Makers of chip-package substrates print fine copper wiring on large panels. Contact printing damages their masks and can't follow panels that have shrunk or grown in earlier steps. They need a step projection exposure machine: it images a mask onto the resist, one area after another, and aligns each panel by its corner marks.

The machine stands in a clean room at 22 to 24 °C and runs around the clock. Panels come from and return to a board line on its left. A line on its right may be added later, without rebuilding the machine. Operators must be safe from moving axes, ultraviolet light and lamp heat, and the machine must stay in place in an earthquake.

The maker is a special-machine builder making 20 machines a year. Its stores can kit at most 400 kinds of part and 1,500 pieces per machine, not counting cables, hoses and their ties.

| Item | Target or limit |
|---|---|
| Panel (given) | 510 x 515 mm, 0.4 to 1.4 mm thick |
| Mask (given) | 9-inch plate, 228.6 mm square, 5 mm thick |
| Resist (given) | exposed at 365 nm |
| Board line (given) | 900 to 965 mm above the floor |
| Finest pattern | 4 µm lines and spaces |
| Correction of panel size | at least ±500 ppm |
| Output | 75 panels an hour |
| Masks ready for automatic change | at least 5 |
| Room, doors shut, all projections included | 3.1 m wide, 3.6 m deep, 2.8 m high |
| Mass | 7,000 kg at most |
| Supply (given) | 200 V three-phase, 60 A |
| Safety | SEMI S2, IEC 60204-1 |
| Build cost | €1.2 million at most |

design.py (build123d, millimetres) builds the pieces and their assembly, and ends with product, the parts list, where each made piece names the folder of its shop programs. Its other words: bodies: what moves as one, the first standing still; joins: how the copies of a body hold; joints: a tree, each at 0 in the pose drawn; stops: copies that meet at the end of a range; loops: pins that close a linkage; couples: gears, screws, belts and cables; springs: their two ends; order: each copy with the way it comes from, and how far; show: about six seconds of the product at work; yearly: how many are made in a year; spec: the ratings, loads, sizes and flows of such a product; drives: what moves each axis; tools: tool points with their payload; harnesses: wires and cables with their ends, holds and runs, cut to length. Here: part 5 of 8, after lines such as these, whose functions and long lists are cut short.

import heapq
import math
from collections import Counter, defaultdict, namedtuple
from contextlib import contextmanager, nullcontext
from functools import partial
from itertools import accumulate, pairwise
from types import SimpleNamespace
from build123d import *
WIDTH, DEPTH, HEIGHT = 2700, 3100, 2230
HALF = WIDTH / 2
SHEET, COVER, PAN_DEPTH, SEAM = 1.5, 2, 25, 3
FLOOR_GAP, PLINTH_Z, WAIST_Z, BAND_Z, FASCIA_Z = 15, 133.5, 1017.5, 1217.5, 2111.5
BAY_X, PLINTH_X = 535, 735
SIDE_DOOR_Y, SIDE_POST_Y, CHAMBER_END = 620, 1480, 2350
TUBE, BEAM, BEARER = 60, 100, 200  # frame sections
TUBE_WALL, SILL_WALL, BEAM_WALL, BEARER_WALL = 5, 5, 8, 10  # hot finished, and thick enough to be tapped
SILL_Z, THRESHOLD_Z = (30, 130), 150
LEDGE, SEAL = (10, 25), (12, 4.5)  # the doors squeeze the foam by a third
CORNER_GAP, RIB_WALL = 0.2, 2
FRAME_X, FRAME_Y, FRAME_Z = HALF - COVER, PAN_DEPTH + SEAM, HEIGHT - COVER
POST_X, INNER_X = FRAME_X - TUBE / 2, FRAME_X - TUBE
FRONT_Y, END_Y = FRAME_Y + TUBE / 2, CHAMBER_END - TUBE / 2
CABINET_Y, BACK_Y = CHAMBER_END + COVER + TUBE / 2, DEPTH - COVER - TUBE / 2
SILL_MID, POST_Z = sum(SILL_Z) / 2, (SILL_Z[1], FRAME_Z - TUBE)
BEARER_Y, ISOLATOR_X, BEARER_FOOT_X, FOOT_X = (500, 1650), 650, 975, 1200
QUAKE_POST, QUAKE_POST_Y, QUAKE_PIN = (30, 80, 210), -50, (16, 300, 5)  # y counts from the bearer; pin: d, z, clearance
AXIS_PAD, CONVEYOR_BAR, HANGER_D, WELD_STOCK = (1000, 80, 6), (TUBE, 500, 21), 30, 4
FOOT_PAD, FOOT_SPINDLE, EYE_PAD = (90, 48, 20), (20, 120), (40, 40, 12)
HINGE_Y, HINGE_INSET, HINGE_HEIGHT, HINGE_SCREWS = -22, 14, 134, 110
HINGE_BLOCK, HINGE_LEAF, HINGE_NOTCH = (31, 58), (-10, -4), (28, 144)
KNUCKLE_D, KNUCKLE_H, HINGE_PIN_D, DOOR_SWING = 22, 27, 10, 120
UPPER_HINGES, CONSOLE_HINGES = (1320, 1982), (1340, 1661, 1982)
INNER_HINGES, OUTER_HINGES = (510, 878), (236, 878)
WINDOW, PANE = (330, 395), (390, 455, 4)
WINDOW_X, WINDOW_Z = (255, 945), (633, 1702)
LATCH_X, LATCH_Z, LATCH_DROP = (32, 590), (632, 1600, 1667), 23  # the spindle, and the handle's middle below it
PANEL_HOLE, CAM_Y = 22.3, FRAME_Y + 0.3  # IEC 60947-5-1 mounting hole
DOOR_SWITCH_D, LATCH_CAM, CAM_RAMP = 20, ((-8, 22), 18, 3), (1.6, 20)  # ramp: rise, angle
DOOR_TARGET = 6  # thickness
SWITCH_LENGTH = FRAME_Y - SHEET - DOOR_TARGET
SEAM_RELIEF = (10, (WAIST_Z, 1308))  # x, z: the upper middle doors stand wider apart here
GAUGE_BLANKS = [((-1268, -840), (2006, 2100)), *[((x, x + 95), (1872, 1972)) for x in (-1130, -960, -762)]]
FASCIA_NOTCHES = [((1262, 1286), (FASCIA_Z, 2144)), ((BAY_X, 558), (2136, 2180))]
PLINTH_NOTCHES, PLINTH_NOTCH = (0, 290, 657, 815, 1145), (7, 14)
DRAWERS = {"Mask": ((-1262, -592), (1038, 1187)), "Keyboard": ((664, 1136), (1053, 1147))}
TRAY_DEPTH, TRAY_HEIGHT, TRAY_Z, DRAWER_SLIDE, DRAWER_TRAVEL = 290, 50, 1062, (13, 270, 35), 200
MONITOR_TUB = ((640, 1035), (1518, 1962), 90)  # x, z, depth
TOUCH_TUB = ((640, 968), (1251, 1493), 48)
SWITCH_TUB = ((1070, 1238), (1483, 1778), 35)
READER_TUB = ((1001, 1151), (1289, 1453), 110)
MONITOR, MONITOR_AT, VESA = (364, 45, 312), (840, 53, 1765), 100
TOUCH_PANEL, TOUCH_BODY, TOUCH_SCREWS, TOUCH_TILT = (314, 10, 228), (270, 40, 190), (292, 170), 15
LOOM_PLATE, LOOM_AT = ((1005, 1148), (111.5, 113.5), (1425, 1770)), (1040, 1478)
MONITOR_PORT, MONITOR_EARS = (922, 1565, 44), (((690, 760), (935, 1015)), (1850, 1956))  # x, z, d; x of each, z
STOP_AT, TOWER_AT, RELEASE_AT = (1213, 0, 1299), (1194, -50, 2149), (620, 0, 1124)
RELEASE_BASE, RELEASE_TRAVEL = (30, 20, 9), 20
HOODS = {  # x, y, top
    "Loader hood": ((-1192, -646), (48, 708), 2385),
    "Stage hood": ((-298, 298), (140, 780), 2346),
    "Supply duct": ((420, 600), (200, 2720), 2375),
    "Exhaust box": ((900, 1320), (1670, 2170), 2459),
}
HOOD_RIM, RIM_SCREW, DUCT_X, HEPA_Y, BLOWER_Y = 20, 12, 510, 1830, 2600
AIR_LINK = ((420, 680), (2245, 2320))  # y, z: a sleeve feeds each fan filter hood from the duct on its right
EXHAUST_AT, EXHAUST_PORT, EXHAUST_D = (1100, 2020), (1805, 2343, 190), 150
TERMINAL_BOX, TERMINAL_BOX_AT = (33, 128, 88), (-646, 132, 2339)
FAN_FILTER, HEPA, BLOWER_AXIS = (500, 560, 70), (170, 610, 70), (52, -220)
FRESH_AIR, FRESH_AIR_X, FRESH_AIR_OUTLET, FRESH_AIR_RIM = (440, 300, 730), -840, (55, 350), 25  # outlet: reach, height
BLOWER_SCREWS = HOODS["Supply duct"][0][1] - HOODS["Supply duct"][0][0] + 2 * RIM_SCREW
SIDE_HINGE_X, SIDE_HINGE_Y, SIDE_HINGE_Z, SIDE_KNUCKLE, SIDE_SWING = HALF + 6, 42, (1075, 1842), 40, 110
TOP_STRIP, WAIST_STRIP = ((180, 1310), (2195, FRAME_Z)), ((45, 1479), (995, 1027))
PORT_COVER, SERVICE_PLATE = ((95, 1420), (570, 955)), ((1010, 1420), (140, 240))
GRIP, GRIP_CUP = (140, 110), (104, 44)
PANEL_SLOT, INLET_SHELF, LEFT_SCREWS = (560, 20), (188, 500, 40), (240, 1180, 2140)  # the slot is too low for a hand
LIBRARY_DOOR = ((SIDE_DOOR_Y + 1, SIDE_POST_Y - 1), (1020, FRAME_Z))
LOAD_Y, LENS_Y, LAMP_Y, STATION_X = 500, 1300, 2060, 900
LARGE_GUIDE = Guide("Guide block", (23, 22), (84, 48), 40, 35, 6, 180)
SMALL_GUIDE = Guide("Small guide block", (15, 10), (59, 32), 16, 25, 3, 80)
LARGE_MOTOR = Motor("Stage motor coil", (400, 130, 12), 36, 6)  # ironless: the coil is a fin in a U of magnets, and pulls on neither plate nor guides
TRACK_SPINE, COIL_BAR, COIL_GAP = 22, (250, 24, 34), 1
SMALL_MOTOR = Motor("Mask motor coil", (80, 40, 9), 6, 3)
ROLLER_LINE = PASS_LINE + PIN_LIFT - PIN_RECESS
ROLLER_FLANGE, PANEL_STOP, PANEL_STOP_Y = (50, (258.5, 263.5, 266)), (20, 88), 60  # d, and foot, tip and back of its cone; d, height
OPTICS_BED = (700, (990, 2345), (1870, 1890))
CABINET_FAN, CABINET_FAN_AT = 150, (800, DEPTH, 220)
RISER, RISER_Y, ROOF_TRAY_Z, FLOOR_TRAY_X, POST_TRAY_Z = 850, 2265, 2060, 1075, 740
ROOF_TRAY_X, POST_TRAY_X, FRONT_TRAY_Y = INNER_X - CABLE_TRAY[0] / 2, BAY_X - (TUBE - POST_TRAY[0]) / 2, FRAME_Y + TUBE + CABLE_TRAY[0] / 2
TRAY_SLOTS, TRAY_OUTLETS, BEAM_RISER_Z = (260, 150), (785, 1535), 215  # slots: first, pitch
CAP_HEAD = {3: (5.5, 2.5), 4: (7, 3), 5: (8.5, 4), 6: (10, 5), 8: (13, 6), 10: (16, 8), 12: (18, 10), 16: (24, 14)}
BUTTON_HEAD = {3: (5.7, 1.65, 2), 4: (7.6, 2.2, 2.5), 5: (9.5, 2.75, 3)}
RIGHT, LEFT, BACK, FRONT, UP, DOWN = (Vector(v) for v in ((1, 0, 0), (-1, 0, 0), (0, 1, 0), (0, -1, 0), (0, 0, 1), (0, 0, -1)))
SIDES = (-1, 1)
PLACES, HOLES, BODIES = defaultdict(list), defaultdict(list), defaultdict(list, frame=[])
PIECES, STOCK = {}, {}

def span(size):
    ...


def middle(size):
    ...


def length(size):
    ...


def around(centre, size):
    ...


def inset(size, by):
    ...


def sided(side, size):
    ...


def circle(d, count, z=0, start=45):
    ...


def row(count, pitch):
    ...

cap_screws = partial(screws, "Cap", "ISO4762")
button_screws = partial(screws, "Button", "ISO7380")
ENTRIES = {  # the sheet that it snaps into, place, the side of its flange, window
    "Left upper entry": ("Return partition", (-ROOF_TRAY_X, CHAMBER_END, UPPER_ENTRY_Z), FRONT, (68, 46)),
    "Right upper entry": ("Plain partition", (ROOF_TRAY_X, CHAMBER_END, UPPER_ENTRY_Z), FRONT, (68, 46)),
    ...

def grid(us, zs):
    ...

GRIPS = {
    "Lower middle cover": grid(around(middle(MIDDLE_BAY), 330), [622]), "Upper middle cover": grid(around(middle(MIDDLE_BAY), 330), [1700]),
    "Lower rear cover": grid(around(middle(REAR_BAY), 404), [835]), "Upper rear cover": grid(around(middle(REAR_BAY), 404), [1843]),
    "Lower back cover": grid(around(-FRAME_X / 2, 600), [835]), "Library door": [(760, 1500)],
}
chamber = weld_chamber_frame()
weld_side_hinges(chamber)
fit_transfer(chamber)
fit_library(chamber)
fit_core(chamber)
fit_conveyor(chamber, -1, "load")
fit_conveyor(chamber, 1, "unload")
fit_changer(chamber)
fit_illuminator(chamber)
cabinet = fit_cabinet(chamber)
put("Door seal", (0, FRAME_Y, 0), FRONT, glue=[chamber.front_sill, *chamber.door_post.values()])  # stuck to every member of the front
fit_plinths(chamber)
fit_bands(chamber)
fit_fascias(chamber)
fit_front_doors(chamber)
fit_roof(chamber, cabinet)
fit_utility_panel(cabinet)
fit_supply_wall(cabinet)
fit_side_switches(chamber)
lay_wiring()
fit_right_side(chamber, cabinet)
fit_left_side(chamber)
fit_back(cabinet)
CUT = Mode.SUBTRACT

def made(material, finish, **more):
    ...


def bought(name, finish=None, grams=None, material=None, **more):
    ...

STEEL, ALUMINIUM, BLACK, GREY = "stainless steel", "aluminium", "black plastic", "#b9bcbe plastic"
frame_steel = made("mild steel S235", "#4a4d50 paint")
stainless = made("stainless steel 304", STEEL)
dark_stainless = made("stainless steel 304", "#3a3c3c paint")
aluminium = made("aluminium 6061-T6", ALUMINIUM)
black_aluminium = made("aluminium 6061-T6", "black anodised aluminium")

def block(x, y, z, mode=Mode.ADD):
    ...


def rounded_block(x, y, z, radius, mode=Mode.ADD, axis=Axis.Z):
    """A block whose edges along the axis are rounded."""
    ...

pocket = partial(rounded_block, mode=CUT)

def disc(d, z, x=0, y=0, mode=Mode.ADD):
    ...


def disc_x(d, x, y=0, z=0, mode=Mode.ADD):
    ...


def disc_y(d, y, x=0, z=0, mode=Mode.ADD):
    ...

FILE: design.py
def passage(d, at, way, depth):
    """A blind hole that ends in the drill's point."""
    with Locations(Plane(at, z_dir=way)):
        add(Solid.revolve(Plane.XZ * outline([(0, 0), (d / 2, 0), (d / 2, depth - 0.3 * d), (0, depth)]), 360, Axis.Z), mode=CUT)


def outline(points):
    """A sketch through corners (u, v), or (u, v, radius) for a rounded one."""
    face = Face(Wire.make_polygon([p[:2] for p in points]))
    for u, v, radius in (p for p in points if len(p) == 3):
        face = face.fillet_2d(radius, [face.vertices().sort_by_distance((u, v, 0))[0]])
    return face


def prism(points, axis, size, mode=Mode.ADD):
    """An outline extruded along an axis; it is drawn in (y, z), (x, z) or (x, y)."""
    plane, way = {"x": (Plane.YZ, RIGHT), "y": (Plane.XZ, BACK), "z": (Plane.XY, UP)}[axis]
    extrude(Pos(way * span(size)[0]) * (plane * outline(points)), length(size), way, mode=mode)


def turned(points, mode=Mode.ADD):
    """An outline (diameter, z) revolved about z."""
    revolve(Plane.XZ * outline([(d / 2, *rest) for d, *rest in points]), Axis.Z, mode=mode)


def hexagon(flats, z, mode=Mode.ADD):
    prism([p[:2] for p in circle(flats / math.cos(math.pi / 6), 6, start=0)], "z", z, mode)


def bent_angle(u, v, t):
    """Section of a sheet with one bend: outer corner at the origin, legs to u and to v."""
    i, j = math.copysign(t, u), math.copysign(t, v)
    return [(0, 0, 2 * t), (u, 0), (u, j), (i, j, t), (i, v), (0, v)]

def folded_section(wide, depth, t, rim=0):
    """A U of sheet, bent at a radius of one thickness; a rim is folded outward from each leg."""
    half = wide / 2
    edge = [(half, depth - t, t), (half + rim, depth - t), (half + rim, depth), (half - t, depth, 2 * t)] if rim else [(half, depth), (half - t, depth)]
    side = [(half, 0, 2 * t), *edge, (half - t, t, t)]
    return side + [(-u, *rest) for u, *rest in side[::-1]]


def pan(x, y, z, opening, t=SHEET, rim=0):
    """A sheet with four flanges that fills the room and is open to one side; the flanges meet edge to edge over a corner relief."""
    centre, sizes = Vector(middle(x), middle(y), middle(z)), Vector(length(x), length(y), length(z))
    depth = abs(sizes.dot(opening))
    ways = [way for way in (RIGHT, BACK, UP) if not way.dot(opening)]
    for across, along in (ways, ways[::-1]):
        half, low, high = sizes.dot(across) / 2, 2.5 * t, depth - (2.5 * t if rim else 0)
        plane = Plane(centre - opening * depth / 2, x_dir=across, z_dir=across.cross(opening))
        extrude(plane * outline(folded_section(2 * half, depth, t, rim)), sizes.dot(along) / 2 - 2 * t, both=True)
        for s in SIDES:
            flange = outline([(s * half, low), (s * half, high), (s * (half - t), high), (s * (half - t), low)])
            extrude(plane * flange, sizes.dot(along) / 2 - t - CORNER_GAP, both=True)


def drill(piece):
    """The piece's hole table: clearance holes, counterbores, and threads at their major diameter."""
    for kind, lead in (("counterbore", 0.01), ("clear", 0.02), ("tap", 0.02)):
        if tools := [Solid.make_cylinder(h.d / 2, h.depth + lead, Plane(h.at, z_dir=h.way).offset(-0.01)) for h in HOLES[piece] if h.kind == kind]:
            add(tools, mode=CUT)


def machine_datum(piece):
    """Within it, features are dimensioned from the machine's datum."""
    return Locations(PLACES[piece][0].inverse())


def entry_windows(piece):
    """The windows that the cable entries of this sheet snap into."""
    for entry, (holder, _, _, size) in ENTRIES.items():
        if holder == piece:
            with Locations(PLACES[piece][-1].inverse() * PLACES[entry][0]):
                pocket(*size, (-STOCK[entry], 0), 4)


def plain_block(piece, x, y, z):
    with BuildPart() as part:
        block(x, y, z)
        drill(piece)
    return part.part


def standing_block(piece, size):
    return plain_block(piece, size[0], size[1], (0, size[2]))


def lathe_piece(piece, points):
    with BuildPart() as part:
        turned(points)
        drill(piece)
    return part.part


def stepped(*steps):
    """Outline of a solid shaft from steps (diameter, from z, to z)."""
    return [(0, steps[0][1]), *[(d, z) for d, *ends in steps for z in ends], (0, steps[-1][2])]


def ring(bore, d, z):
    return [(bore, z[0]), (d, z[0]), (d, z[1]), (bore, z[1])]


def tube_corner(wall):
    """Outer radius: the frames' sections are hot finished, thinner ones cold formed."""
    return (2 if wall < TUBE_WALL else 1.5) * wall


def box_tube(piece, wall=TUBE_WALL):
    """Rectangular hollow section, sawn square."""
    sizes = STOCK[piece]
    axis = (Axis.X, Axis.Y, Axis.Z)[sizes.index(max(sizes))]
    with BuildPart() as part:
        rounded_block(*sizes, tube_corner(wall), axis=axis)
        pocket(*(size if size == max(sizes) else size - 2 * wall for size in sizes), tube_corner(wall) - wall, axis=axis)
        drill(piece)
    return part.part


def sheet_piece(piece, windows=(), opening=None, ports=(), rim=0):
    """A flat sheet, or a pan if it has an opening; windows (x, y, z) and round ports (d, at, way) count from the machine's datum."""
    with BuildPart() as part:
        if opening:
            pan(*STOCK[piece], opening, rim=rim)
        else:
            block(*STOCK[piece])
        with machine_datum(piece):
            for window in windows:
                block(*window, CUT)
            for d, at, way in ports:
                with Locations(Plane(at, z_dir=way)):
                    Cylinder(d / 2, 10, mode=CUT)
        entry_windows(piece)
        drill(piece)
    return part.part


def open_ended_pan(piece, opening, open_end, rim=0, windows=()):
    """A pan with three flanges: it has none at its front (-1) or back (1) end."""
    x, y, z = STOCK[piece]
    with BuildPart() as part:
        pan(x, sided(open_end, (-y / 2, y)), z, opening, rim=rim)
        block(2 * x, sided(open_end, (y / 2, 2 * y)), z, CUT)
        with machine_datum(piece):
            for window in windows:
                block(*window, CUT)
        drill(piece)
    return part.part


# ================================================================ pieces: standard parts
def make_cap_screw(d, size):
    head, key = CAP_HEAD[d]
    with BuildPart() as part:
        turned([(0, -size), (0.8 * d, -size), (d, 0.1 * d - size), (d, 0), (head, 0), (head, 0.9 * d), (0.9 * head, d), (0, d)])
        hexagon(key, (0.45 * d, d), CUT)
    return part.part


def make_button_screw(d, size):
    head, high, key = BUTTON_HEAD[d]
    with BuildPart() as part:
        turned([(0, -size), (0.8 * d, -size), (d, 0.1 * d - size), (d, 0), (head, 0), (head, 0.2 * high), (0.75 * head, 0.8 * high, 0.6 * d), (0.8 * d, high), (0, high)])
        hexagon(key, (0.4 * high, high), CUT)
    return part.part


def nut(d, flats, high):
    with BuildPart() as part:
        hexagon(flats, (0, high))
        disc(d, (0, high), mode=CUT)
    return part.part


@bought("ring nut M22 x 1", BLACK, 3)
def make_ring_nut():
    return nut(22, 27, 6)


@bought("lock nut M32 x 1.5", GREY, 6)
def make_gland_nut():
    return nut(32, 40, 6)


# ================================================================ pieces: frames
@frame_steel
def make_side_sill():
    return box_tube("Side sill", SILL_WALL)


@frame_steel
def make_front_sill():
    return box_tube("Front sill", SILL_WALL)


@frame_steel
def make_cross_sill():
    return box_tube("Cross sill", SILL_WALL)


@frame_steel
def make_cabinet_side_sill():
    return box_tube("Cabinet side sill", SILL_WALL)


@frame_steel
def make_column_sill():
    return box_tube("Column sill", SILL_WALL)


@frame_steel
def make_bearer():
    return box_tube("Bearer", BEARER_WALL)


@frame_steel
def make_quake_post():
    return standing_block("Quake post", QUAKE_POST)


@frame_steel
def make_library_column():
    return box_tube("Library column", BEAM_WALL)


@frame_steel
def make_transfer_beam():
    return box_tube("Transfer beam", BEAM_WALL)


@frame_steel
def make_changer_beam():
    return box_tube("Changer beam", BEAM_WALL)


@frame_steel
def make_corner_post():
    return box_tube("Corner post")


@frame_steel
def make_door_post():
    return box_tube("Door post")


@frame_steel
def make_side_post():
    return box_tube("Side post")


@frame_steel
def make_long_waist_rail():
    return box_tube("Long waist rail")


@frame_steel
def make_short_waist_rail():
    return box_tube("Short waist rail")


@frame_steel
def make_bay_rail():
    return box_tube("Bay rail")


@frame_steel
def make_middle_rail():
    return box_tube("Middle rail")


@frame_steel
def make_conveyor_leg():
    return box_tube("Conveyor leg")


@frame_steel
def make_conveyor_bar():
    return plain_block("Conveyor bar", *CONVEYOR_BAR)


@frame_steel
def make_axis_pad():
    return standing_block("Axis pad", AXIS_PAD)


@frame_steel
def make_changer_upright():
    return box_tube("Changer upright")


@frame_steel
def make_side_top_rail():
    return box_tube("Side top rail")


@frame_steel
def make_front_top_rail():
    return box_tube("Front top rail")


@frame_steel
def make_hanger_rail():
    return box_tube("Hanger rail")


@frame_steel
def make_cabinet_post():
    return box_tube("Cabinet post")


@frame_steel
def make_partition_post():
    return box_tube("Partition post")


@frame_steel
def make_deck_rail():
    return box_tube("Deck rail")


@frame_steel
def make_deck_cross_rail():
    return box_tube("Deck cross rail")


@frame_steel
def make_cabinet_top_rail():
    return box_tube("Cabinet top rail")


def chamber_floor(piece):
    feet = grid(span(2 * BEARER_FOOT_X), BEARER_Y) + grid(span(2 * FOOT_X), [END_Y])
    return sheet_piece(piece, [(around(x, FOOT_PAD[0] + 16), around(y, FOOT_PAD[1] + 16), around(SILL_Z[0], 10)) for x, y in feet])


@frame_steel
def make_front_floor():
    return chamber_floor("Front floor")


@frame_steel
def make_rear_floor():
    return chamber_floor("Rear floor")


@frame_steel
def make_foot_pad():
    return standing_block("Foot pad", FOOT_PAD)


@frame_steel
def make_eye_pad():
    return standing_block("Eye pad", EYE_PAD)


@frame_steel
def make_hanger():
    return lathe_piece("Hanger", stepped((HANGER_D, 0, POST_Z[1] - OPTICS_BED[2][1])))


@frame_steel
def make_latch_keeper():
    return plain_block("Latch keeper", 34, (-3, 0), 40)


@frame_steel
def make_seal_ledge():
    return plain_block("Seal ledge", *STOCK["Seal ledge"])


def cable_tray(piece, windows=(), notches=()):
    """A channel with a slotted back; windows in the back and notches in the flanges count from its start."""
    long, wide, deep = STOCK[piece]
    slots = [around(x, 60) for x in range(TRAY_SLOTS[0], int(long) - 200, TRAY_SLOTS[1]) if all(abs(x - middle(window)) > 120 for window in windows)]
    with BuildPart() as part:
        prism(folded_section(wide, deep, SHEET), "x", long)
        with Locations((-long / 2, 0, 0)):
            for x, y in grid(slots, span(wide / 3)):
                block(x, around(y, 5), (0, SHEET), CUT)
            for x in windows:
                pocket(x, wide - 20, (0, SHEET), 8)
            for x in notches:
                pocket(x, wide, (10, 2 * deep), 8, axis=Axis.Y)
            for x, y in grid(TRAY_OUTLETS if long > TRAY_OUTLETS[1] else (), span(wide)):
                block(around(x, 40), around(y, 24), (0, 20), CUT)
        entry_windows(piece)
        drill(piece)
    return part.part


@frame_steel
def make_floor_tray():
    return cable_tray("Floor tray")


@frame_steel
def make_riser_tray():
    return cable_tray("Riser tray")


@frame_steel
def make_beam_tray():
    return cable_tray("Beam tray")


@frame_steel
def make_post_tray():
    return cable_tray("Post tray")


@frame_steel
def make_roof_tray():
    return cable_tray("Roof tray", [around(RISER_Y - FRONT_Y - 25, 120)], [around(FRONT_TRAY_Y - FRONT_Y + 15, 110)])


@frame_steel
def make_front_tray():
    return cable_tray("Front tray", [around(STOCK["Front tray"][0] / 2 + x, 80) for x in span(2 * BAY_X)])


@bought("earth stud M6 for welding, with washers and nut", "copper", 14, "mild steel S235")
def make_earth_stud():
    with BuildPart() as part:
        turned(stepped((16, 0, 10), (6, 10, 22)))
        disc(12, (11.5, 13))
        hexagon(10, (13, 18))
    return part.part


@bought("self-adhesive soft EPDM foam strip 12 x 4.5, 5 kPa, cut and butted", "black rubber", 150, "foam")
def make_door_seal():
    wide, thick = SEAL
    y, foot = (-thick, 0), HINGE_NOTCH[1]
    with BuildPart() as part:
        for z in (PLINTH_Z, WAIST_Z):
            block(WIDTH, y, around(z, wide))
        block(2 * BAY_X, y, (HEIGHT - wide, HEIGHT))
        for s, hinges in zip(SIDES, (UPPER_HINGES, CONSOLE_HINGES)):
            block(around(s * BAY_X, wide), y, (PLINTH_Z, HEIGHT))
            block(sided(s, (HALF - wide, HALF)), y, (PLINTH_Z, FASCIA_Z))
            for z in (BAND_Z, FASCIA_Z):
                block(sided(s, (BAY_X, HALF)), y, around(z, wide))
            for z in OUTER_HINGES + hinges:
                block(sided(s, (HALF - HINGE_NOTCH[0] - wide, HALF)), y, around(z, foot + 2 * wide))
                block(sided(s, (HALF - HINGE_NOTCH[0], HALF)), y, around(z, foot), CUT)
            for z in INNER_HINGES + UPPER_HINGES:
                block(sided(s, (BAY_X + 1, BAY_X + wide)), y, around(z, foot), CUT)
            block(sided(s, (HALF - 2 * HINGE_INSET - 2, HALF - SEAM)), (-thick, -0.8), (0, HEIGHT), CUT)  # skived where the hinged edges sweep past
    return part.part


@bought("levelling screw M20 x 120 with hexagon socket and thrust pad, 25 kN", STEEL, 450, "stainless steel 304")
def make_levelling_foot():
    (d, long), high = FOOT_SPINDLE, SILL_Z[0] - FOOT_PAD[2]
    with BuildPart() as part:
        turned([(0, -long), (d, -long), (d, 2), (40, 2), (60, 5), (60, high), (0, high)])
        hexagon(10, (-long, 12 - long), CUT)
    return part.part


@bought("high-tensile eye bolt M10, 400 kg", STEEL, 110, "alloy steel 42CrMo4")
def make_lifting_eye():
    with BuildPart() as part:
        turned([(0, -17), (10, -17), (10, 0), (25, 0), (25, 4), (14, 9), (0, 9)])
        with Locations((0, 0, 26)):
            Torus(17.5, 4, rotation=(0, 90, 0))
    return part.part


# ================================================================ pieces: front
def front_pan(piece, openings=(), notches=()):
    """Openings (x, z) pierce the face; notches run through the flange too."""
    return sheet_piece(piece, [(x, (0, SHEET), z) for x, z in openings] + [(x, (0, PAN_DEPTH), z) for x, z in notches], BACK)


def window_opening(x, z):
    return [(around(x, WINDOW[0]), around(z, WINDOW[1]))]


def hinge_notches(side, own, neighbour):
    """An outer door clears its own hinges and those of the middle door beside it."""
    edges = ((HALF - HINGE_INSET, own), (BAY_X + HINGE_INSET, neighbour))
    return [(around(side * x, HINGE_NOTCH[0]), around(z, HINGE_NOTCH[1])) for x, levels in edges for z in levels]


def plinth_notches(xs):
    return [(around(x, PLINTH_NOTCH[0]), (PLINTH_Z - PLINTH_NOTCH[1], PLINTH_Z)) for x in xs]


@stainless
def make_lower_left_door():
    return front_pan("Lower left door", window_opening(-WINDOW_X[1], WINDOW_Z[0]), hinge_notches(-1, OUTER_HINGES, INNER_HINGES))


@stainless
def make_lower_right_door():
    return front_pan("Lower right door", window_opening(WINDOW_X[1], WINDOW_Z[0]), hinge_notches(1, OUTER_HINGES, INNER_HINGES))


@stainless
def make_lower_middle_left_door():
    return front_pan("Lower middle left door", window_opening(-WINDOW_X[0], WINDOW_Z[0]))


@stainless
def make_lower_middle_right_door():
    return front_pan("Lower middle right door", window_opening(WINDOW_X[0], WINDOW_Z[0]))


@stainless
def make_upper_middle_left_door():
    return front_pan("Upper middle left door", window_opening(-WINDOW_X[0], WINDOW_Z[1]), [SEAM_RELIEF])


@stainless
def make_upper_middle_right_door():
    return front_pan("Upper middle right door", window_opening(WINDOW_X[0], WINDOW_Z[1]), [SEAM_RELIEF])


@stainless
def make_upper_left_door():
    return front_pan("Upper left door", GAUGE_BLANKS, hinge_notches(-1, UPPER_HINGES, UPPER_HINGES))


@stainless
def make_console_door():
    openings = [tub[:2] for tub in (MONITOR_TUB, TOUCH_TUB, SWITCH_TUB, READER_TUB)]
    return front_pan("Console door", openings, hinge_notches(1, CONSOLE_HINGES, UPPER_HINGES))


@stainless
def make_gauge_blank():
    return sheet_piece("Gauge blank")


@stainless
def make_left_fascia():
    return front_pan("Left fascia", notches=[(sided(-1, x), z) for x, z in FASCIA_NOTCHES])


@stainless
def make_right_fascia():
    return front_pan("Right fascia", [(around(TOWER_AT[0], 10), around(TOWER_AT[2] - 16, 10))], FASCIA_NOTCHES)


@stainless
def make_tower_blank():
    return sheet_piece("Tower blank")


@stainless
def make_left_plinth():
    return front_pan("Left plinth", notches=plinth_notches(-x for x in PLINTH_NOTCHES if x > PLINTH_X))


@stainless
def make_middle_plinth():
    return front_pan("Middle plinth", notches=plinth_notches({s * x for x in PLINTH_NOTCHES for s in SIDES if x < PLINTH_X}))


@stainless
def make_right_plinth():
    return front_pan("Right plinth", notches=plinth_notches(x for x in PLINTH_NOTCHES if x > PLINTH_X))


@stainless
def make_mask_band():
    return front_pan("Mask band", [DRAWERS["Mask"]])


@stainless
def make_keyboard_band():
    return front_pan("Keyboard band", [DRAWERS["Keyboard"]])


@stainless
def make_panel_boss():
    return lathe_piece("Panel boss", stepped((16, 0, FRAME_Y - SHEET)))


@stainless
def make_mask_drawer_front():
    return sheet_piece("Mask drawer front")


@stainless
def make_keyboard_drawer_front():
    return sheet_piece("Keyboard drawer front")


@stainless
def make_mask_tray():
    return sheet_piece("Mask tray", opening=UP)


@stainless
def make_keyboard_tray():
    return sheet_piece("Keyboard tray", opening=UP)


@stainless
def make_mask_housing():  # keeps hands and ultraviolet light apart
    return open_ended_pan("Mask housing", UP, -1)


@stainless
def make_mask_housing_lid():
    return sheet_piece("Mask housing lid")


@stainless
def make_keyboard_housing():  # keeps hands and ultraviolet light apart
    return open_ended_pan("Keyboard housing", UP, -1)


@stainless
def make_keyboard_housing_lid():
    return sheet_piece("Keyboard housing lid")


@stainless
def make_drawer_lip():
    with BuildPart() as part:
        prism([(u, v + 10, *radius) for u, v, *radius in bent_angle(-26, -26, 3)], "x", 148)
    return part.part


SLIDE_UNIT = "telescopic ball slide 270, push to open, with end stops and detent"


@bought(SLIDE_UNIT, "zinc steel", 170)
def make_drawer_slide():
    thick, long, high = DRAWER_SLIDE
    with BuildPart() as part:
        block(long, high, (0, thick - 1))
        block(long, 27.1, (4.95, 10.05), CUT)
        block(long, 20.1, (10, thick), CUT)
        drill("Drawer slide")
    return part.part


@bought(SLIDE_UNIT, "zinc steel", 110)
def make_drawer_runner():
    thick, long, _ = DRAWER_SLIDE
    with BuildPart() as part:
        block(long, 27, (5, 10))
        block(long, 20, (10, thick))
        drill("Drawer runner")
    return part.part


RELEASE_UNIT = "sliding drawer catch with finger pull, detent and end stops"


@bought(RELEASE_UNIT, "chrome", 25)
def make_drawer_release_base():
    long, wide, high = RELEASE_BASE
    with BuildPart() as part:
        block(around(RELEASE_TRAVEL / 2, long), (-high, 0), wide - 8)
        block(around(RELEASE_TRAVEL / 2, long), (-high, -3), wide)
        drill("Drawer release base")
    return part.part


@bought(RELEASE_UNIT, "chrome", 60)
def make_drawer_release():
    long, wide, high = RELEASE_BASE
    with BuildPart() as part:
        prism([(-36, -0.3), (-36, -5), (-18, -16, 20), (18, -16, 20), (36, -5), (36, -0.3)], "z", 32)
        block(long + RELEASE_TRAVEL, (-high, 0), wide - 7.9, CUT)
        block(long + RELEASE_TRAVEL, inset((-high, -3), -0.05), wide + 0.1, CUT)
    return part.part


@bought("compact cordless keyboard", BLACK, 500)
def make_keyboard():
    with BuildPart() as part:
        rounded_block(380, 150, (0, 16), 6)
        with GridLocations(0, 26, 1, 5):
            block(356, 20, (16, 21))
    return part.part


@made("acrylic", "#2b2e2c plastic")
def make_window_pane():
    with BuildPart() as part:
        rounded_block(*PANE[:2], (0, PANE[2]), 5)
    return part.part


HINGE_UNIT = "lift-off door hinge 134, stainless, with opening stop"


@bought(HINGE_UNIT, STEEL, 400, "stainless steel 304")
def make_hinge_foot():
    seat = FRAME_Y - HINGE_Y
    with BuildPart() as part:
        block(24, (seat - 6, seat), HINGE_HEIGHT)
        block(10, (0, seat), (-KNUCKLE_H - 1, -1))
        block(10, (KNUCKLE_D / 2 + 1, seat), (-1, KNUCKLE_H))  # the leaf's tail stops on this web
        disc(KNUCKLE_D, (-KNUCKLE_H - 1, -1))
        turned(stepped((18, -1, 0), (HINGE_PIN_D - 0.06, 0, KNUCKLE_H + 4)))
        drill("Hinge foot")
    return part.part


def hinge_leaf(piece, side):
    proud = (HINGE_LEAF[0], -HINGE_Y)
    tail = [Vector(u, v).rotate(Axis.Z, -DOOR_SWING) for u, v in ((5, 0), (9, 0), (9, 16), (5, 16))]
    with BuildPart() as part:
        block(sided(-1, HINGE_BLOCK), proud, HINGE_HEIGHT)
        for z in row(4, 24):
            disc_x(6, sided(-1, (middle(HINGE_BLOCK), HINGE_BLOCK[1])), middle(proud), z, CUT)
        block((-HINGE_BLOCK[0], 0), HINGE_LEAF, (0, KNUCKLE_H))
        disc(KNUCKLE_D, (0, KNUCKLE_H))
        prism([(p.X, p.Y) for p in tail], "z", (0, KNUCKLE_H))
        disc(HINGE_PIN_D, (0, KNUCKLE_H), mode=CUT)
        if side < 0:
            mirror(about=Plane.YZ, mode=Mode.REPLACE)
        drill(piece)
    return part.part


@bought(HINGE_UNIT, STEEL, 260, "stainless steel 304")
def make_right_hinge_leaf():
    return hinge_leaf("Right hinge leaf", 1)


@bought(HINGE_UNIT, STEEL, 260, "stainless steel 304")
def make_left_hinge_leaf():
    return hinge_leaf("Left hinge leaf", -1)


@stainless
def make_upper_stile():
    return plain_block("Upper stile", *STOCK["Upper stile"])


@stainless
def make_inner_stile():
    return plain_block("Inner stile", *STOCK["Inner stile"])


@stainless
def make_outer_stile():
    return plain_block("Outer stile", *STOCK["Outer stile"])


LATCH_UNIT = "flush quarter-turn latch with detent and stops"


@bought(LATCH_UNIT, "#f2f2f2 plastic", 60)
def make_latch_housing():
    with BuildPart() as part:
        rounded_block(45, around(-LATCH_DROP, 80), (0, 3), 3)
        disc(22, (-18, 0))
        disc(12.1, (-18, 3), mode=CUT)
    return part.part


@bought(LATCH_UNIT, "#f2f2f2 plastic", 40)
def make_latch_handle():
    with BuildPart() as part:
        rounded_block(28, around(-LATCH_DROP, 68), (3, 6), 2)
        disc(12, (-CAM_Y, 3))
        disc(16, (-21, -18.05))
        block(8, 8, (-CAM_Y - 3, -CAM_Y))
        drill("Latch handle")
    return part.part


@stainless
def make_latch_cam():
    (x, wide, thick), (rise, angle) = LATCH_CAM, CAM_RAMP
    foot = wide / 2 - rise / math.tan(math.radians(angle))
    with BuildPart() as part:
        rounded_block(x, wide, (0, thick), 3)
        for s in SIDES:  # the ramps draw the door onto its seal
            prism([(s * foot, 0), (s * wide / 2, 0), (s * wide / 2, rise)], "x", x, CUT)
        block(8.1, 8.1, (0, thick), CUT)
    return part.part


def lap_strip(piece):
    """It shuts the seam of two middle doors against light, and the right door's cam closes behind it."""
    wide, deep, long = STOCK[piece]
    with BuildPart() as part:
        prism([(u - wide / 2, v + deep / 2, *radius) for u, v, *radius in bent_angle(wide, -deep, 3)], "z", long)
    return part.part


@stainless
def make_lower_lap_strip():
    return lap_strip("Lower lap strip")


@stainless
def make_upper_lap_strip():
    return lap_strip("Upper lap strip")


@bought("coded magnet safety switch 24 V, two channels, with magnetic catch, 50 N, sensing at end and flank", "#c8281e plastic", 35)
def make_door_switch():
    with BuildPart() as part:
        disc(6, (-6, 0))
        rounded_block(DOOR_SWITCH_D, DOOR_SWITCH_D, (0, SWITCH_LENGTH), 2)
    return part.part


@bought("coded magnet target with strike plate, for the safety switch", "#c8281e plastic", 10)
def make_door_target():
    return lathe_piece("Door target", stepped((DOOR_SWITCH_D - 2, 0, DOOR_TARGET)))


# ================================================================ pieces: console
@dark_stainless
def make_monitor_tub():
    x, z, d = MONITOR_PORT
    return sheet_piece("Monitor tub", opening=FRONT, ports=[(d, (x, MONITOR_TUB[2], z), BACK)])


@stainless
def make_monitor_stay():
    (left, right), (low, top) = MONITOR_EARS
    return sheet_piece("Monitor stay", [((left[1], right[0]), (0, DEPTH), (low + 40, top))])


@stainless
def make_loom_plate():
    (_, right), y, (_, top) = LOOM_PLATE
    return sheet_piece("Loom plate", [((LOOM_AT[0] + 25, right), y, (LOOM_AT[1] + 22, top))])


@stainless
def make_switch_tub():
    return sheet_piece("Switch tub", opening=FRONT)


@made("stainless steel 304", "#77797a paint")
def make_reader_tub():
    x, z, depth = READER_TUB
    return sheet_piece("Reader tub", opening=FRONT, ports=[(20, (middle(x), depth, z[1] - 30), BACK)])


@dark_stainless
def make_touch_tub():
    x, z, depth = TOUCH_TUB
    high, lean = round(length(z) * math.cos(math.radians(TOUCH_TILT))), math.tan(math.radians(TOUCH_TILT))
    with BuildPart() as part:
        pan(length(x) + 2 * SHEET, (-2 * depth, SHEET), high + 2 * SHEET, FRONT)
        prism([(-depth - lean * high, high), (-depth + lean * high, -high), (-4 * depth, -high), (-4 * depth, high)], "x", 2 * length(x), CUT)
        for z in (high / 2, -high / 2 - SHEET):  # the laser leaves square edges
            block(length(x), (-4 * depth, -depth - lean * z), (z, z + SHEET), CUT)
        block(TOUCH_BODY[0] + 1, (0, SHEET), TOUCH_BODY[2] + 1, CUT)
        drill("Touch tub")
    return part.part


MONITOR_UNIT, TOUCH_UNIT = "17-inch monitor 24 V 25 W, VESA 100", "12.1-inch touch panel 24 V 17 W"
MONITOR_GLASS = (332, (-MONITOR[1], 2 - MONITOR[1]), (-122, 142))
TOUCH_GLASS = (246, (-TOUCH_PANEL[1], 2 - TOUCH_PANEL[1]), 184)


@bought(MONITOR_UNIT, "#232524 plastic", 3000)
def make_monitor():
    with BuildPart() as part:
        rounded_block(MONITOR[0], (-MONITOR[1], -20), MONITOR[2], 4, axis=Axis.Y)
        rounded_block(280, (-20, 0), 220, 20, axis=Axis.Y)
        block(*MONITOR_GLASS, CUT)
        drill("Monitor")
    return part.part


@bought(MONITOR_UNIT, "#ececec plastic", 400)
def make_monitor_glass():
    return plain_block("Monitor glass", *MONITOR_GLASS)


@stainless
def make_monitor_bracket():
    with BuildPart() as part:
        prism([(u + 3, v - 215, *radius) for u, v, *radius in bent_angle(-45, 280, 3)], "x", 118)
        drill("Monitor bracket")
    return part.part


@black_aluminium
def make_monitor_spacer():
    reach = (0, MONITOR_TUB[2] - MONITOR_AT[1] - 3)
    with BuildPart() as part:
        block(118, reach, 118)
        pocket(80, reach, 80, 10, axis=Axis.Y)
        drill("Monitor spacer")
    return part.part


@bought(TOUCH_UNIT, "#2c2e2e plastic", 2200)
def make_touch_panel():
    with BuildPart() as part:
        rounded_block(TOUCH_PANEL[0], (-TOUCH_PANEL[1], 0), TOUCH_PANEL[2], 4, axis=Axis.Y)
        block(TOUCH_BODY[0], (0, TOUCH_BODY[1]), TOUCH_BODY[2])
        block(*TOUCH_GLASS, CUT)
        drill("Touch panel")
    return part.part


@bought(TOUCH_UNIT, "#8f9bd0 plastic", 200)
def make_touch_panel_glass():
    return plain_block("Touch panel glass", *TOUCH_GLASS)


@made("acetal (POM)", BLACK)
def make_reader_holster():
    with BuildPart() as part:
        rounded_block(60, 40, (0, 12), 8)
        pocket(33, 27, (2, 12), 8)
        drill("Reader holster")
    return part.part


@bought("cordless hand-held code reader", "#222424 plastic", 150)
def make_code_reader():
    sections = ((12, 0, 32, 26), (45, 3, 46, 32), (80, 7, 58, 40), (108, 10, 46, 36), (124, 12, 22, 20))  # z, lean, width, depth
    with BuildPart() as part:
        for z, lean, wide, deep in sections:
            with BuildSketch(Plane((lean, 0, z))):
                RectangleRounded(wide, deep, 8)
        loft()
        rounded_block(32, 26, (0, 12), 8)
    return part.part


def switch_body(head):
    """Neck and contact block of a 22 mm panel device, under a turned head."""
    turned([(0, -42), (20, -42), (20, -14), (22, -14), (22, 0), *head])


@bought("push button 22 mm, 24 V", BLACK, 30)
def make_round_button():
    with BuildPart() as part:
        switch_body([(32, 0), (32, 8, 2), (24, 8), (24, 12, 1), (0, 12)])
    return part.part


@bought("lit square push button 22 mm, 24 V", "#dcdcdc plastic", 30)
def make_square_button():
    with BuildPart() as part:
        switch_body([(0, 0)])
        rounded_block(32, 32, (0, 9), 2)
        rounded_block(25, 25, (9, 13), 2)
    return part.part


@bought("key switch 22 mm, 24 V", "chrome", 60)
def make_power_key_switch():
    with BuildPart() as part:
        switch_body([(32, 0), (30, 9), (20, 9), (20, 14), (0, 14)])
        block(2, 10, (8, 14), CUT)
    return part.part


@bought("mode switch 22 mm with captive key, 24 V", "#d2282d plastic", 70)
def make_mode_key_switch():
    with BuildPart() as part:
        switch_body([(36, 0), (36, 14), (30, 26), (0, 26)])
        rounded_block(62, 14, (16, 34), 6)
    return part.part


@bought("USB panel socket 22 mm with cap", BLACK, 25)
def make_service_socket():
    with BuildPart() as part:
        switch_body([(32, 0), (32, 8, 2), (0, 8)])
    return part.part


@bought("panel buzzer 24 V", "#2c2e2e plastic", 50)
def make_buzzer():
    with BuildPart() as part:
        switch_body([(54, 0), (54, 9, 4), (0, 9)])
    return part.part


@bought("emergency stop button 40 mm, latching, two break contacts", "#e0363c plastic", 70)
def make_emergency_stop():
    with BuildPart() as part:
        switch_body([(30, 0), (30, 22), (40, 24), (40, 40, 4), (0, 40)])
    return part.part


@bought("emergency stop guard ring, SEMI S2", "#e3c52c plastic", 45)
def make_stop_guard():
    with BuildPart() as part:
        turned([(PANEL_HOLE, 0), (80, 0), (90, 40), (80, 40), (72, 2), (PANEL_HOLE, 2)])
        prism([(-26, 41), (-18, 18, 6), (18, 18, 6), (26, 41)], "x", 100, CUT)
    return part.part


@aluminium
def make_tower_bracket():
    wall = -TOWER_AT[1]
    with BuildPart() as part:
        prism([(wall, 0), (-35, 0), (-35, -16), (-10, -36), (wall, -36)], "x", 66)
        disc(14, (-22, 0), mode=CUT)
        disc_y(10, (0, wall), z=-16, mode=CUT)  # cable way
        drill("Tower bracket")
    return part.part


TOWER_UNIT, TOWER_D, TOWER_LEVELS = "signal tower 50 mm, two tiers, 24 V 3 W", 50, (0, 117, 147, 176, 185)


@bought(TOWER_UNIT, "#f0f0f0 plastic", 200)
def make_tower_body():
    return lathe_piece("Tower body", stepped((22, -10, 0), (TOWER_D, *TOWER_LEVELS[:2])))


@bought(TOWER_UNIT, "#3c9632 plastic", 40)
def make_tower_green_lens():
    return lathe_piece("Tower green lens", stepped((TOWER_D, *TOWER_LEVELS[1:3])))


@bought(TOWER_UNIT, "#b93237 plastic", 40)
def make_tower_red_lens():
    return lathe_piece("Tower red lens", stepped((TOWER_D, *TOWER_LEVELS[2:4])))


@bought(TOWER_UNIT, GREY, 15)
def make_tower_cap():
    low, top = TOWER_LEVELS[3:]
    return lathe_piece("Tower cap", [(0, low), (TOWER_D, low), (TOWER_D, top, 3), (0, top)])


# ================================================================ pieces: sides, back and roof
def grip_cup(u, z):
    return around(u, GRIP_CUP[0] + 1), around(z - GRIP_CUP[1] / 2, GRIP_CUP[1] + 1)


def side_sheet(piece, windows=()):
    return sheet_piece(piece, [(2 * WIDTH, y, z) for y, z in [*windows, *(grip_cup(*grip) for grip in GRIPS.get(piece, ()))]])


def back_sheet(piece, windows=()):
    return sheet_piece(piece, [(x, around(DEPTH, 10), z) for x, z in [*windows, *(grip_cup(*grip) for grip in GRIPS.get(piece, ()))]])


def roof_sheet(piece, eyes, windows=(), ports=()):
    pads = [(around(s * x, EYE_PAD[0] + 8), around(y, EYE_PAD[1] + 8)) for x, y in eyes for s in SIDES]
    return sheet_piece(piece, [(x, y, around(HEIGHT, 10)) for x, y in [*pads, *windows]], ports=ports)


PANEL_PORT = (around(LOAD_Y, PANEL_SLOT[0]), around(ROLLER_LINE, PANEL_SLOT[1]))
SIDE_HINGE_NOTCHES = [((SIDE_POST_Y, SIDE_POST_Y + 11), around(z, 86)) for z in SIDE_HINGE_Z]
STRIP_NOTCH = tuple(inset(size, -2) for size in TOP_STRIP)


@stainless
def make_front_side_door():
    return side_sheet("Front side door", [STRIP_NOTCH])


@stainless
def make_rear_side_door():
    return side_sheet("Rear side door", [STRIP_NOTCH])


@stainless
def make_side_door_rib():
    return box_tube("Side door rib", RIB_WALL)


SIDE_HINGE_UNIT = "weld-on lift-off hinge 80"


@bought(f"{SIDE_HINGE_UNIT}, socket half with opening stop", STEEL, 40, "stainless steel 304")
def make_side_hinge_base():
    with BuildPart() as part:
        disc_y(11, SIDE_KNUCKLE)
        block((-8, 0), SIDE_KNUCKLE, (FRAME_X - SIDE_HINGE_X, 0))
        with Locations(Rot(0, -SIDE_SWING, 0)):
            block((2, 12), SIDE_KNUCKLE, (HALF - SIDE_HINGE_X, 0))  # the open door stops on this nose
        disc_y(6.1, SIDE_KNUCKLE, mode=CUT)
    return part.part


def hinge_wing(up):
    knuckle = sided(up, (0, SIDE_KNUCKLE))
    with BuildPart() as part:
        disc_y(11, knuckle)
        block((1, 16), knuckle, (HALF - SIDE_HINGE_X, -2))
        disc_y(6, sided(up, (-30, 0)))
    return part.part


@bought(f"{SIDE_HINGE_UNIT}, pin half, left hand", STEEL, 45, "stainless steel 304")
def make_side_hinge_wing():
    return hinge_wing(1)


@bought(f"{SIDE_HINGE_UNIT}, pin half, right hand", STEEL, 45, "stainless steel 304")
def make_rear_hinge_wing():
    return hinge_wing(-1)


@stainless
def make_inlet_cover():
    return side_sheet("Inlet cover", [PANEL_PORT, tuple(inset(size, -2) for size in LIBRARY_DOOR)])


@stainless
def make_inlet_shelf():  # carries the drooping edge of a thin panel between slot and roller, on both sides
    reach, wide, flange = INLET_SHELF
    with BuildPart() as part:
        prism(bent_angle(reach, -flange, COVER), "y", wide)
        pocket(around(reach, 44), around(-PANEL_STOP_Y, PANEL_STOP[0] + 6), flange, 5)
    return part.part


@stainless
def make_outlet_cover():
    return side_sheet("Outlet cover", [PANEL_PORT, tuple(inset(size, 30) for size in SERVICE_PLATE)])


@stainless
def make_port_blank():
    return side_sheet("Port blank", [((1365, 1395), (839, 943))])


@stainless
def make_service_cowl():
    return box_tube("Service cowl", SHEET)


@stainless
def make_upper_middle_cover():
    return side_sheet("Upper middle cover", SIDE_HINGE_NOTCHES)


@stainless
def make_left_middle_cover():
    return side_sheet("Left middle cover", SIDE_HINGE_NOTCHES)


@stainless
def make_left_rear_cover():
    return side_sheet("Left rear cover")


@stainless
def make_library_door():
    return side_sheet("Library door")


@stainless
def make_lower_middle_cover():
    return side_sheet("Lower middle cover")


@stainless
def make_lower_rear_cover():
    return side_sheet("Lower rear cover")


@stainless
def make_upper_rear_cover():
    return side_sheet("Upper rear cover")


@stainless
def make_front_side_plinth():
    return side_sheet("Front side plinth")


@stainless
def make_middle_side_plinth():
    return side_sheet("Middle side plinth")


@stainless
def make_rear_side_plinth():
    return side_sheet("Rear side plinth")


@stainless
def make_top_strip():
    return side_sheet("Top strip")


@stainless
def make_waist_strip():
    return side_sheet("Waist strip")


@stainless
def make_service_plate():
    return side_sheet("Service plate")


@stainless
def make_back_plinth():
    x, _, z = CABINET_FAN_AT
    return back_sheet("Back plinth", [(around(x, CABINET_FAN), around(z, CABINET_FAN))])


@stainless
def make_lower_back_cover():
    vents = [(around(-FRAME_X / 2 + x, 8), around(z, 90)) for x in row(16, 30) for z in (960, 1080)]
    return back_sheet("Lower back cover", vents)


@stainless
def make_upper_back_cover():
    return back_sheet("Upper back cover")


@bought("recessed grip 140 x 110, weld-in", STEEL, 190, "stainless steel 304", inside="#26282a paint")
def make_cover_grip():
    wide, high = GRIP_CUP
    with BuildPart() as part:
        rounded_block(*GRIP, (0, 2), 5)
        rounded_block(wide, (-high, 0), (-24, 0), 4)
        pocket(wide - 3, inset((-high, 0), 1.5), (-22.5, 2), 3)
    return part.part


@stainless
def make_front_roof():
    fans = [(around(middle(x), FAN_FILTER[0] - 50), around(middle(y), FAN_FILTER[1] - 50)) for x, y, _ in (HOODS["Loader hood"], HOODS["Stage hood"])]
    return roof_sheet("Front roof", [(POST_X, FRONT_Y), (BAY_X, FRONT_Y)], fans)


@stainless
def make_roof_rib():
    return box_tube("Roof rib", RIB_WALL)

@stainless
def make_middle_roof():
    outlets = [(around(s * DUCT_X, HEPA[0] - 30), around(HEPA_Y, HEPA[1] - 50)) for s in SIDES]
    (x, y, _), back = FRESH_AIR, END_Y - TUBE / 2
    intake = inset(around(FRESH_AIR_X, x), FRESH_AIR_RIM), inset((back - y, back), FRESH_AIR_RIM)
    return roof_sheet("Middle roof", [(POST_X, END_Y)], [*outlets, intake], ports=[(EXHAUST_D, (*EXHAUST_AT, HEIGHT), UP)])


@stainless
def make_rear_roof():
    return roof_sheet("Rear roof", [(POST_X, CABINET_Y), (POST_X, BACK_Y)], [(around(s * DUCT_X, 130), around(BLOWER_Y, 150)) for s in SIDES])


def link_window(x):
    return [(around(x, 10), *AIR_LINK)]


@bought("rectangular duct sleeve 260 x 75, 46 long", "black rubber", 120, "rubber EPDM")
def make_loader_sleeve():
    return sheet_piece("Loader sleeve", [(WIDTH, *AIR_LINK)])


@bought("rectangular duct sleeve 260 x 75, 122 long", "black rubber", 320, "rubber EPDM")
def make_stage_sleeve():
    return sheet_piece("Stage sleeve", [(WIDTH, *AIR_LINK)])


@stainless
def make_loader_hood():
    return sheet_piece("Loader hood", link_window(HOODS["Loader hood"][0][1]), DOWN, [(30, TERMINAL_BOX_AT, RIGHT), (36, Vector(TERMINAL_BOX_AT) + BACK * 175, RIGHT)], HOOD_RIM)


@stainless
def make_stage_hood():
    return sheet_piece("Stage hood", link_window(HOODS["Stage hood"][0][1]), DOWN, rim=HOOD_RIM)


@stainless
def make_supply_duct():
    return open_ended_pan("Supply duct", DOWN, 1, HOOD_RIM, link_window(-HOODS["Supply duct"][0][1]))


@stainless
def make_rear_supply_duct():
    return open_ended_pan("Rear supply duct", DOWN, -1, HOOD_RIM)


@made("stainless steel 304", STEEL, inside="#303232 paint")
def make_exhaust_box():
    y, z, d = EXHAUST_PORT
    x, (front, _), top = HOODS["Exhaust box"]
    hatch = ((1135, 1265), around(front, 10), (HEIGHT + 45, top - 40))
    return sheet_piece("Exhaust box", [hatch], DOWN, [(d, (x[1], y, z), RIGHT)], HOOD_RIM)


@made("stainless steel 304", "#1e2020 paint")
def make_exhaust_guard():
    d = EXHAUST_PORT[2]
    with BuildPart() as part:
        disc(d + 20, (0, SHEET))
        for y in row(15, 12):
            block(round(math.sqrt(d**2 - 4 * y**2)) - 14, around(y, 7), (0, SHEET), CUT)
    return part.part


@stainless
def make_exhaust_lid():
    return sheet_piece("Exhaust lid")


@stainless
def make_hood_bar():
    return sheet_piece("Hood bar")


@stainless
def make_duct_baffle():
    with BuildPart() as part:
        prism(bent_angle(160, 45, 4), "x", 150)
        drill("Duct baffle")
    return part.part


@made("stainless steel 304", STEEL, inside="#202222 paint")
def make_terminal_box():
    deep, wide, high = TERMINAL_BOX
    with BuildPart() as part:
        pan((0, deep), wide, high, LEFT)
        disc_x(34, (deep - SHEET, deep), mode=CUT)
    return part.part


@bought("fan filter unit with HEPA, 200 V 90 W, 7 m3/min", ALUMINIUM, 9000)
def make_fan_filter_unit():
    x, y, high = FAN_FILTER
    with BuildPart() as part:
        block(x, y, (-high, 0))
        block(x - 50, y - 50, (-high, 4 - high), CUT)
        turned(ring(90, 260, (-30, 0)), CUT)
        drill("Fan filter unit")
    return part.part


@bought("HEPA filter H14, 170 x 610 x 70, with a poured gasket in its rim", "#eeeeea plastic", 1800)
def make_supply_filter():
    x, y, high = HEPA
    with BuildPart() as part:
        block(x, y, (-high, 0))
        for z in ((-high, 5 - high), (-5, 0)):
            block(x - 30, y - 50, z, CUT)
        drill("Supply filter")
    return part.part


@bought("filter fan box 200 V 250 W, 14 m3/min, with guard, gasket, and F9 and carbon cassettes that draw out at the side", "zinc steel", 16000)
def make_fresh_air_unit():
    (x, y, high), (reach, outlet), rim = FRESH_AIR, FRESH_AIR_OUTLET, FRESH_AIR_RIM
    with BuildPart() as part:
        block(x, (-y, 0), (-high, 0))
        block(x + 2 * rim, (-TUBE_WALL, 0), (-TUBE, 0))
        block(x, (0, reach), (-high, outlet - high))
        block(x - 4, (0, reach), inset((-high, outlet - high), 2), CUT)
        with GridLocations(0, 10, 1, 25):
            block(x - 2 * rim, around(-y / 2, 8), (-20, 0), CUT)
        drill("Fresh air unit")
    return part.part


@bought("centrifugal blower 200 V 370 W, 10 m3/min", "zinc steel", 7000)
def make_supply_blower():
    with BuildPart() as part:
        block(BLOWER_SCREWS + 20, 210, (-12, 0))
        block(136, 156, (-200, 0))
        disc_x(260, 136, *BLOWER_AXIS)
        disc_x(110, (68, 170), *BLOWER_AXIS)
        block(130, 150, (-200, 0), CUT)
        disc_x(180, (-68, 60), *BLOWER_AXIS, CUT)
        with Locations(Plane((-60, *BLOWER_AXIS), z_dir=RIGHT)):
            disc(164, (110, 114))
            disc(24, (114, 126))
            with PolarLocations(66, 12):
                block(28, 2, (0, 110))
        drill("Supply blower")
    return part.part


@bought("exhaust plug fan 200 V 400 W, 10 m3/min at 1100 Pa", "#303232 paint", 4200)
def make_exhaust_blower():
    with BuildPart() as part:
        turned(ring(EXHAUST_D, 250, (0, 14)))
        with PolarLocations(100, 8):
            block(44, 3, (14, 90))
        turned(stepped((250, 90, 96), (100, 96, 160)))
        drill("Exhaust blower")
    return part.part


# ================================================================ pieces: guides and drives
LARGE_GUIDE_UNIT, SMALL_GUIDE_UNIT = "linear guide size 25, with wipers", "miniature linear guide size 15"
STAGE_MOTOR_UNIT, MASK_MOTOR_UNIT = "ironless U-channel linear motor 200 V, 600 N", "linear motor 24 V, 40 N, with encoder"
BALL_SCREW_UNIT, ENCODER_UNIT = "ball screw 16 x 40 with wipers, ends machined", "linear encoder 5 V, 0.05 um, with reference mark and limit sensors"


def rail_section(guide, play=0):
    half, high = guide.rail_size[0] / 2 + play, guide.rail_size[1]
    side = [(half, 0), (half, 0.45 * high), (half - 0.1 * high, 0.55 * high), (half - 0.1 * high, 0.7 * high), (half, 0.8 * high), (half, high + play)]
    return side + [(-u, v) for u, v in side[::-1]]


def guide_rail(piece):
    guide, long = STOCK[piece]
    with BuildPart() as part:
        prism(rail_section(guide), "x", long)
        drill(piece)
    return part.part


def guide_block(guide):
    (long, wide), low = guide.block_size, guide.rail_size[1] / 4
    with BuildPart() as part:
        block(0.7 * long, wide, (low, guide.height))
        block(long, wide - 2, (low, guide.height - 1))
        prism(rail_section(guide, 0.02), "x", long, CUT)
        drill(guide.block)
    return part.part


@bought(LARGE_GUIDE_UNIT, "steel", 510)
def make_guide_block():
    return guide_block(LARGE_GUIDE)


@bought(SMALL_GUIDE_UNIT, "steel", 92)
def make_small_guide_block():
    return guide_block(SMALL_GUIDE)


@bought(LARGE_GUIDE_UNIT, "steel", 4500)
def make_y_rail():
    return guide_rail("Y rail")


@bought(LARGE_GUIDE_UNIT, "steel", 2950)
def make_x_rail():
    return guide_rail("X rail")


@bought(LARGE_GUIDE_UNIT, "steel", 3600)
def make_transfer_rail():
    return guide_rail("Transfer rail")


@bought(SMALL_GUIDE_UNIT, "steel", 138)
def make_mask_rail():
    return guide_rail("Mask rail")


def motor_coil(motor):
    x, y, z = motor.coil_size
    return plain_block(motor.coil, x, y, (-z, 0))


@bought(STAGE_MOTOR_UNIT, BLACK, 3000)
def make_stage_motor_coil():
    (long, wide, thick), (bar_x, bar_y, bar_z) = LARGE_MOTOR.coil_size, COIL_BAR
    root = -wide / 2 - COIL_GAP
    with BuildPart() as part:
        block(bar_x, (root - bar_y, root), (-bar_z, 0))
        block(long, (root, wide / 2 - TRACK_SPINE - COIL_GAP), around(LARGE_MOTOR.track_height / 2 - LARGE_GUIDE.height, thick))
        drill("Stage motor coil")
    return part.part


def magnet_channel(piece):
    long, wide, high = STOCK[piece]
    with BuildPart() as part:
        block(long, wide, (0, high))
        block(long, (-wide / 2, wide / 2 - TRACK_SPINE), around(high / 2, LARGE_MOTOR.coil_size[2] + 2 * COIL_GAP), CUT)
        drill(piece)
    return part.part


@bought(STAGE_MOTOR_UNIT, "steel", 33000)
def make_y_magnet_track():
    return magnet_channel("Y magnet track")


@bought(STAGE_MOTOR_UNIT, "steel", 19800)
def make_x_magnet_track():
    return magnet_channel("X magnet track")


@bought(MASK_MOTOR_UNIT, BLACK, 160)
def make_mask_motor_coil():
    return motor_coil(SMALL_MOTOR)


@bought(MASK_MOTOR_UNIT, "steel", 240)
def make_mask_magnet_track():
    return standing_block("Mask magnet track", STOCK["Mask magnet track"])


@bought(ENCODER_UNIT, "brass", 40)
def make_y_scale():
    return sheet_piece("Y scale")


@bought(ENCODER_UNIT, "brass", 20)
def make_x_scale():
    return sheet_piece("X scale")


@bought(ENCODER_UNIT, BLACK, 45)
def make_scale_head():
    return plain_block("Scale head", 36, 16, (2 - LARGE_GUIDE.height, 0))
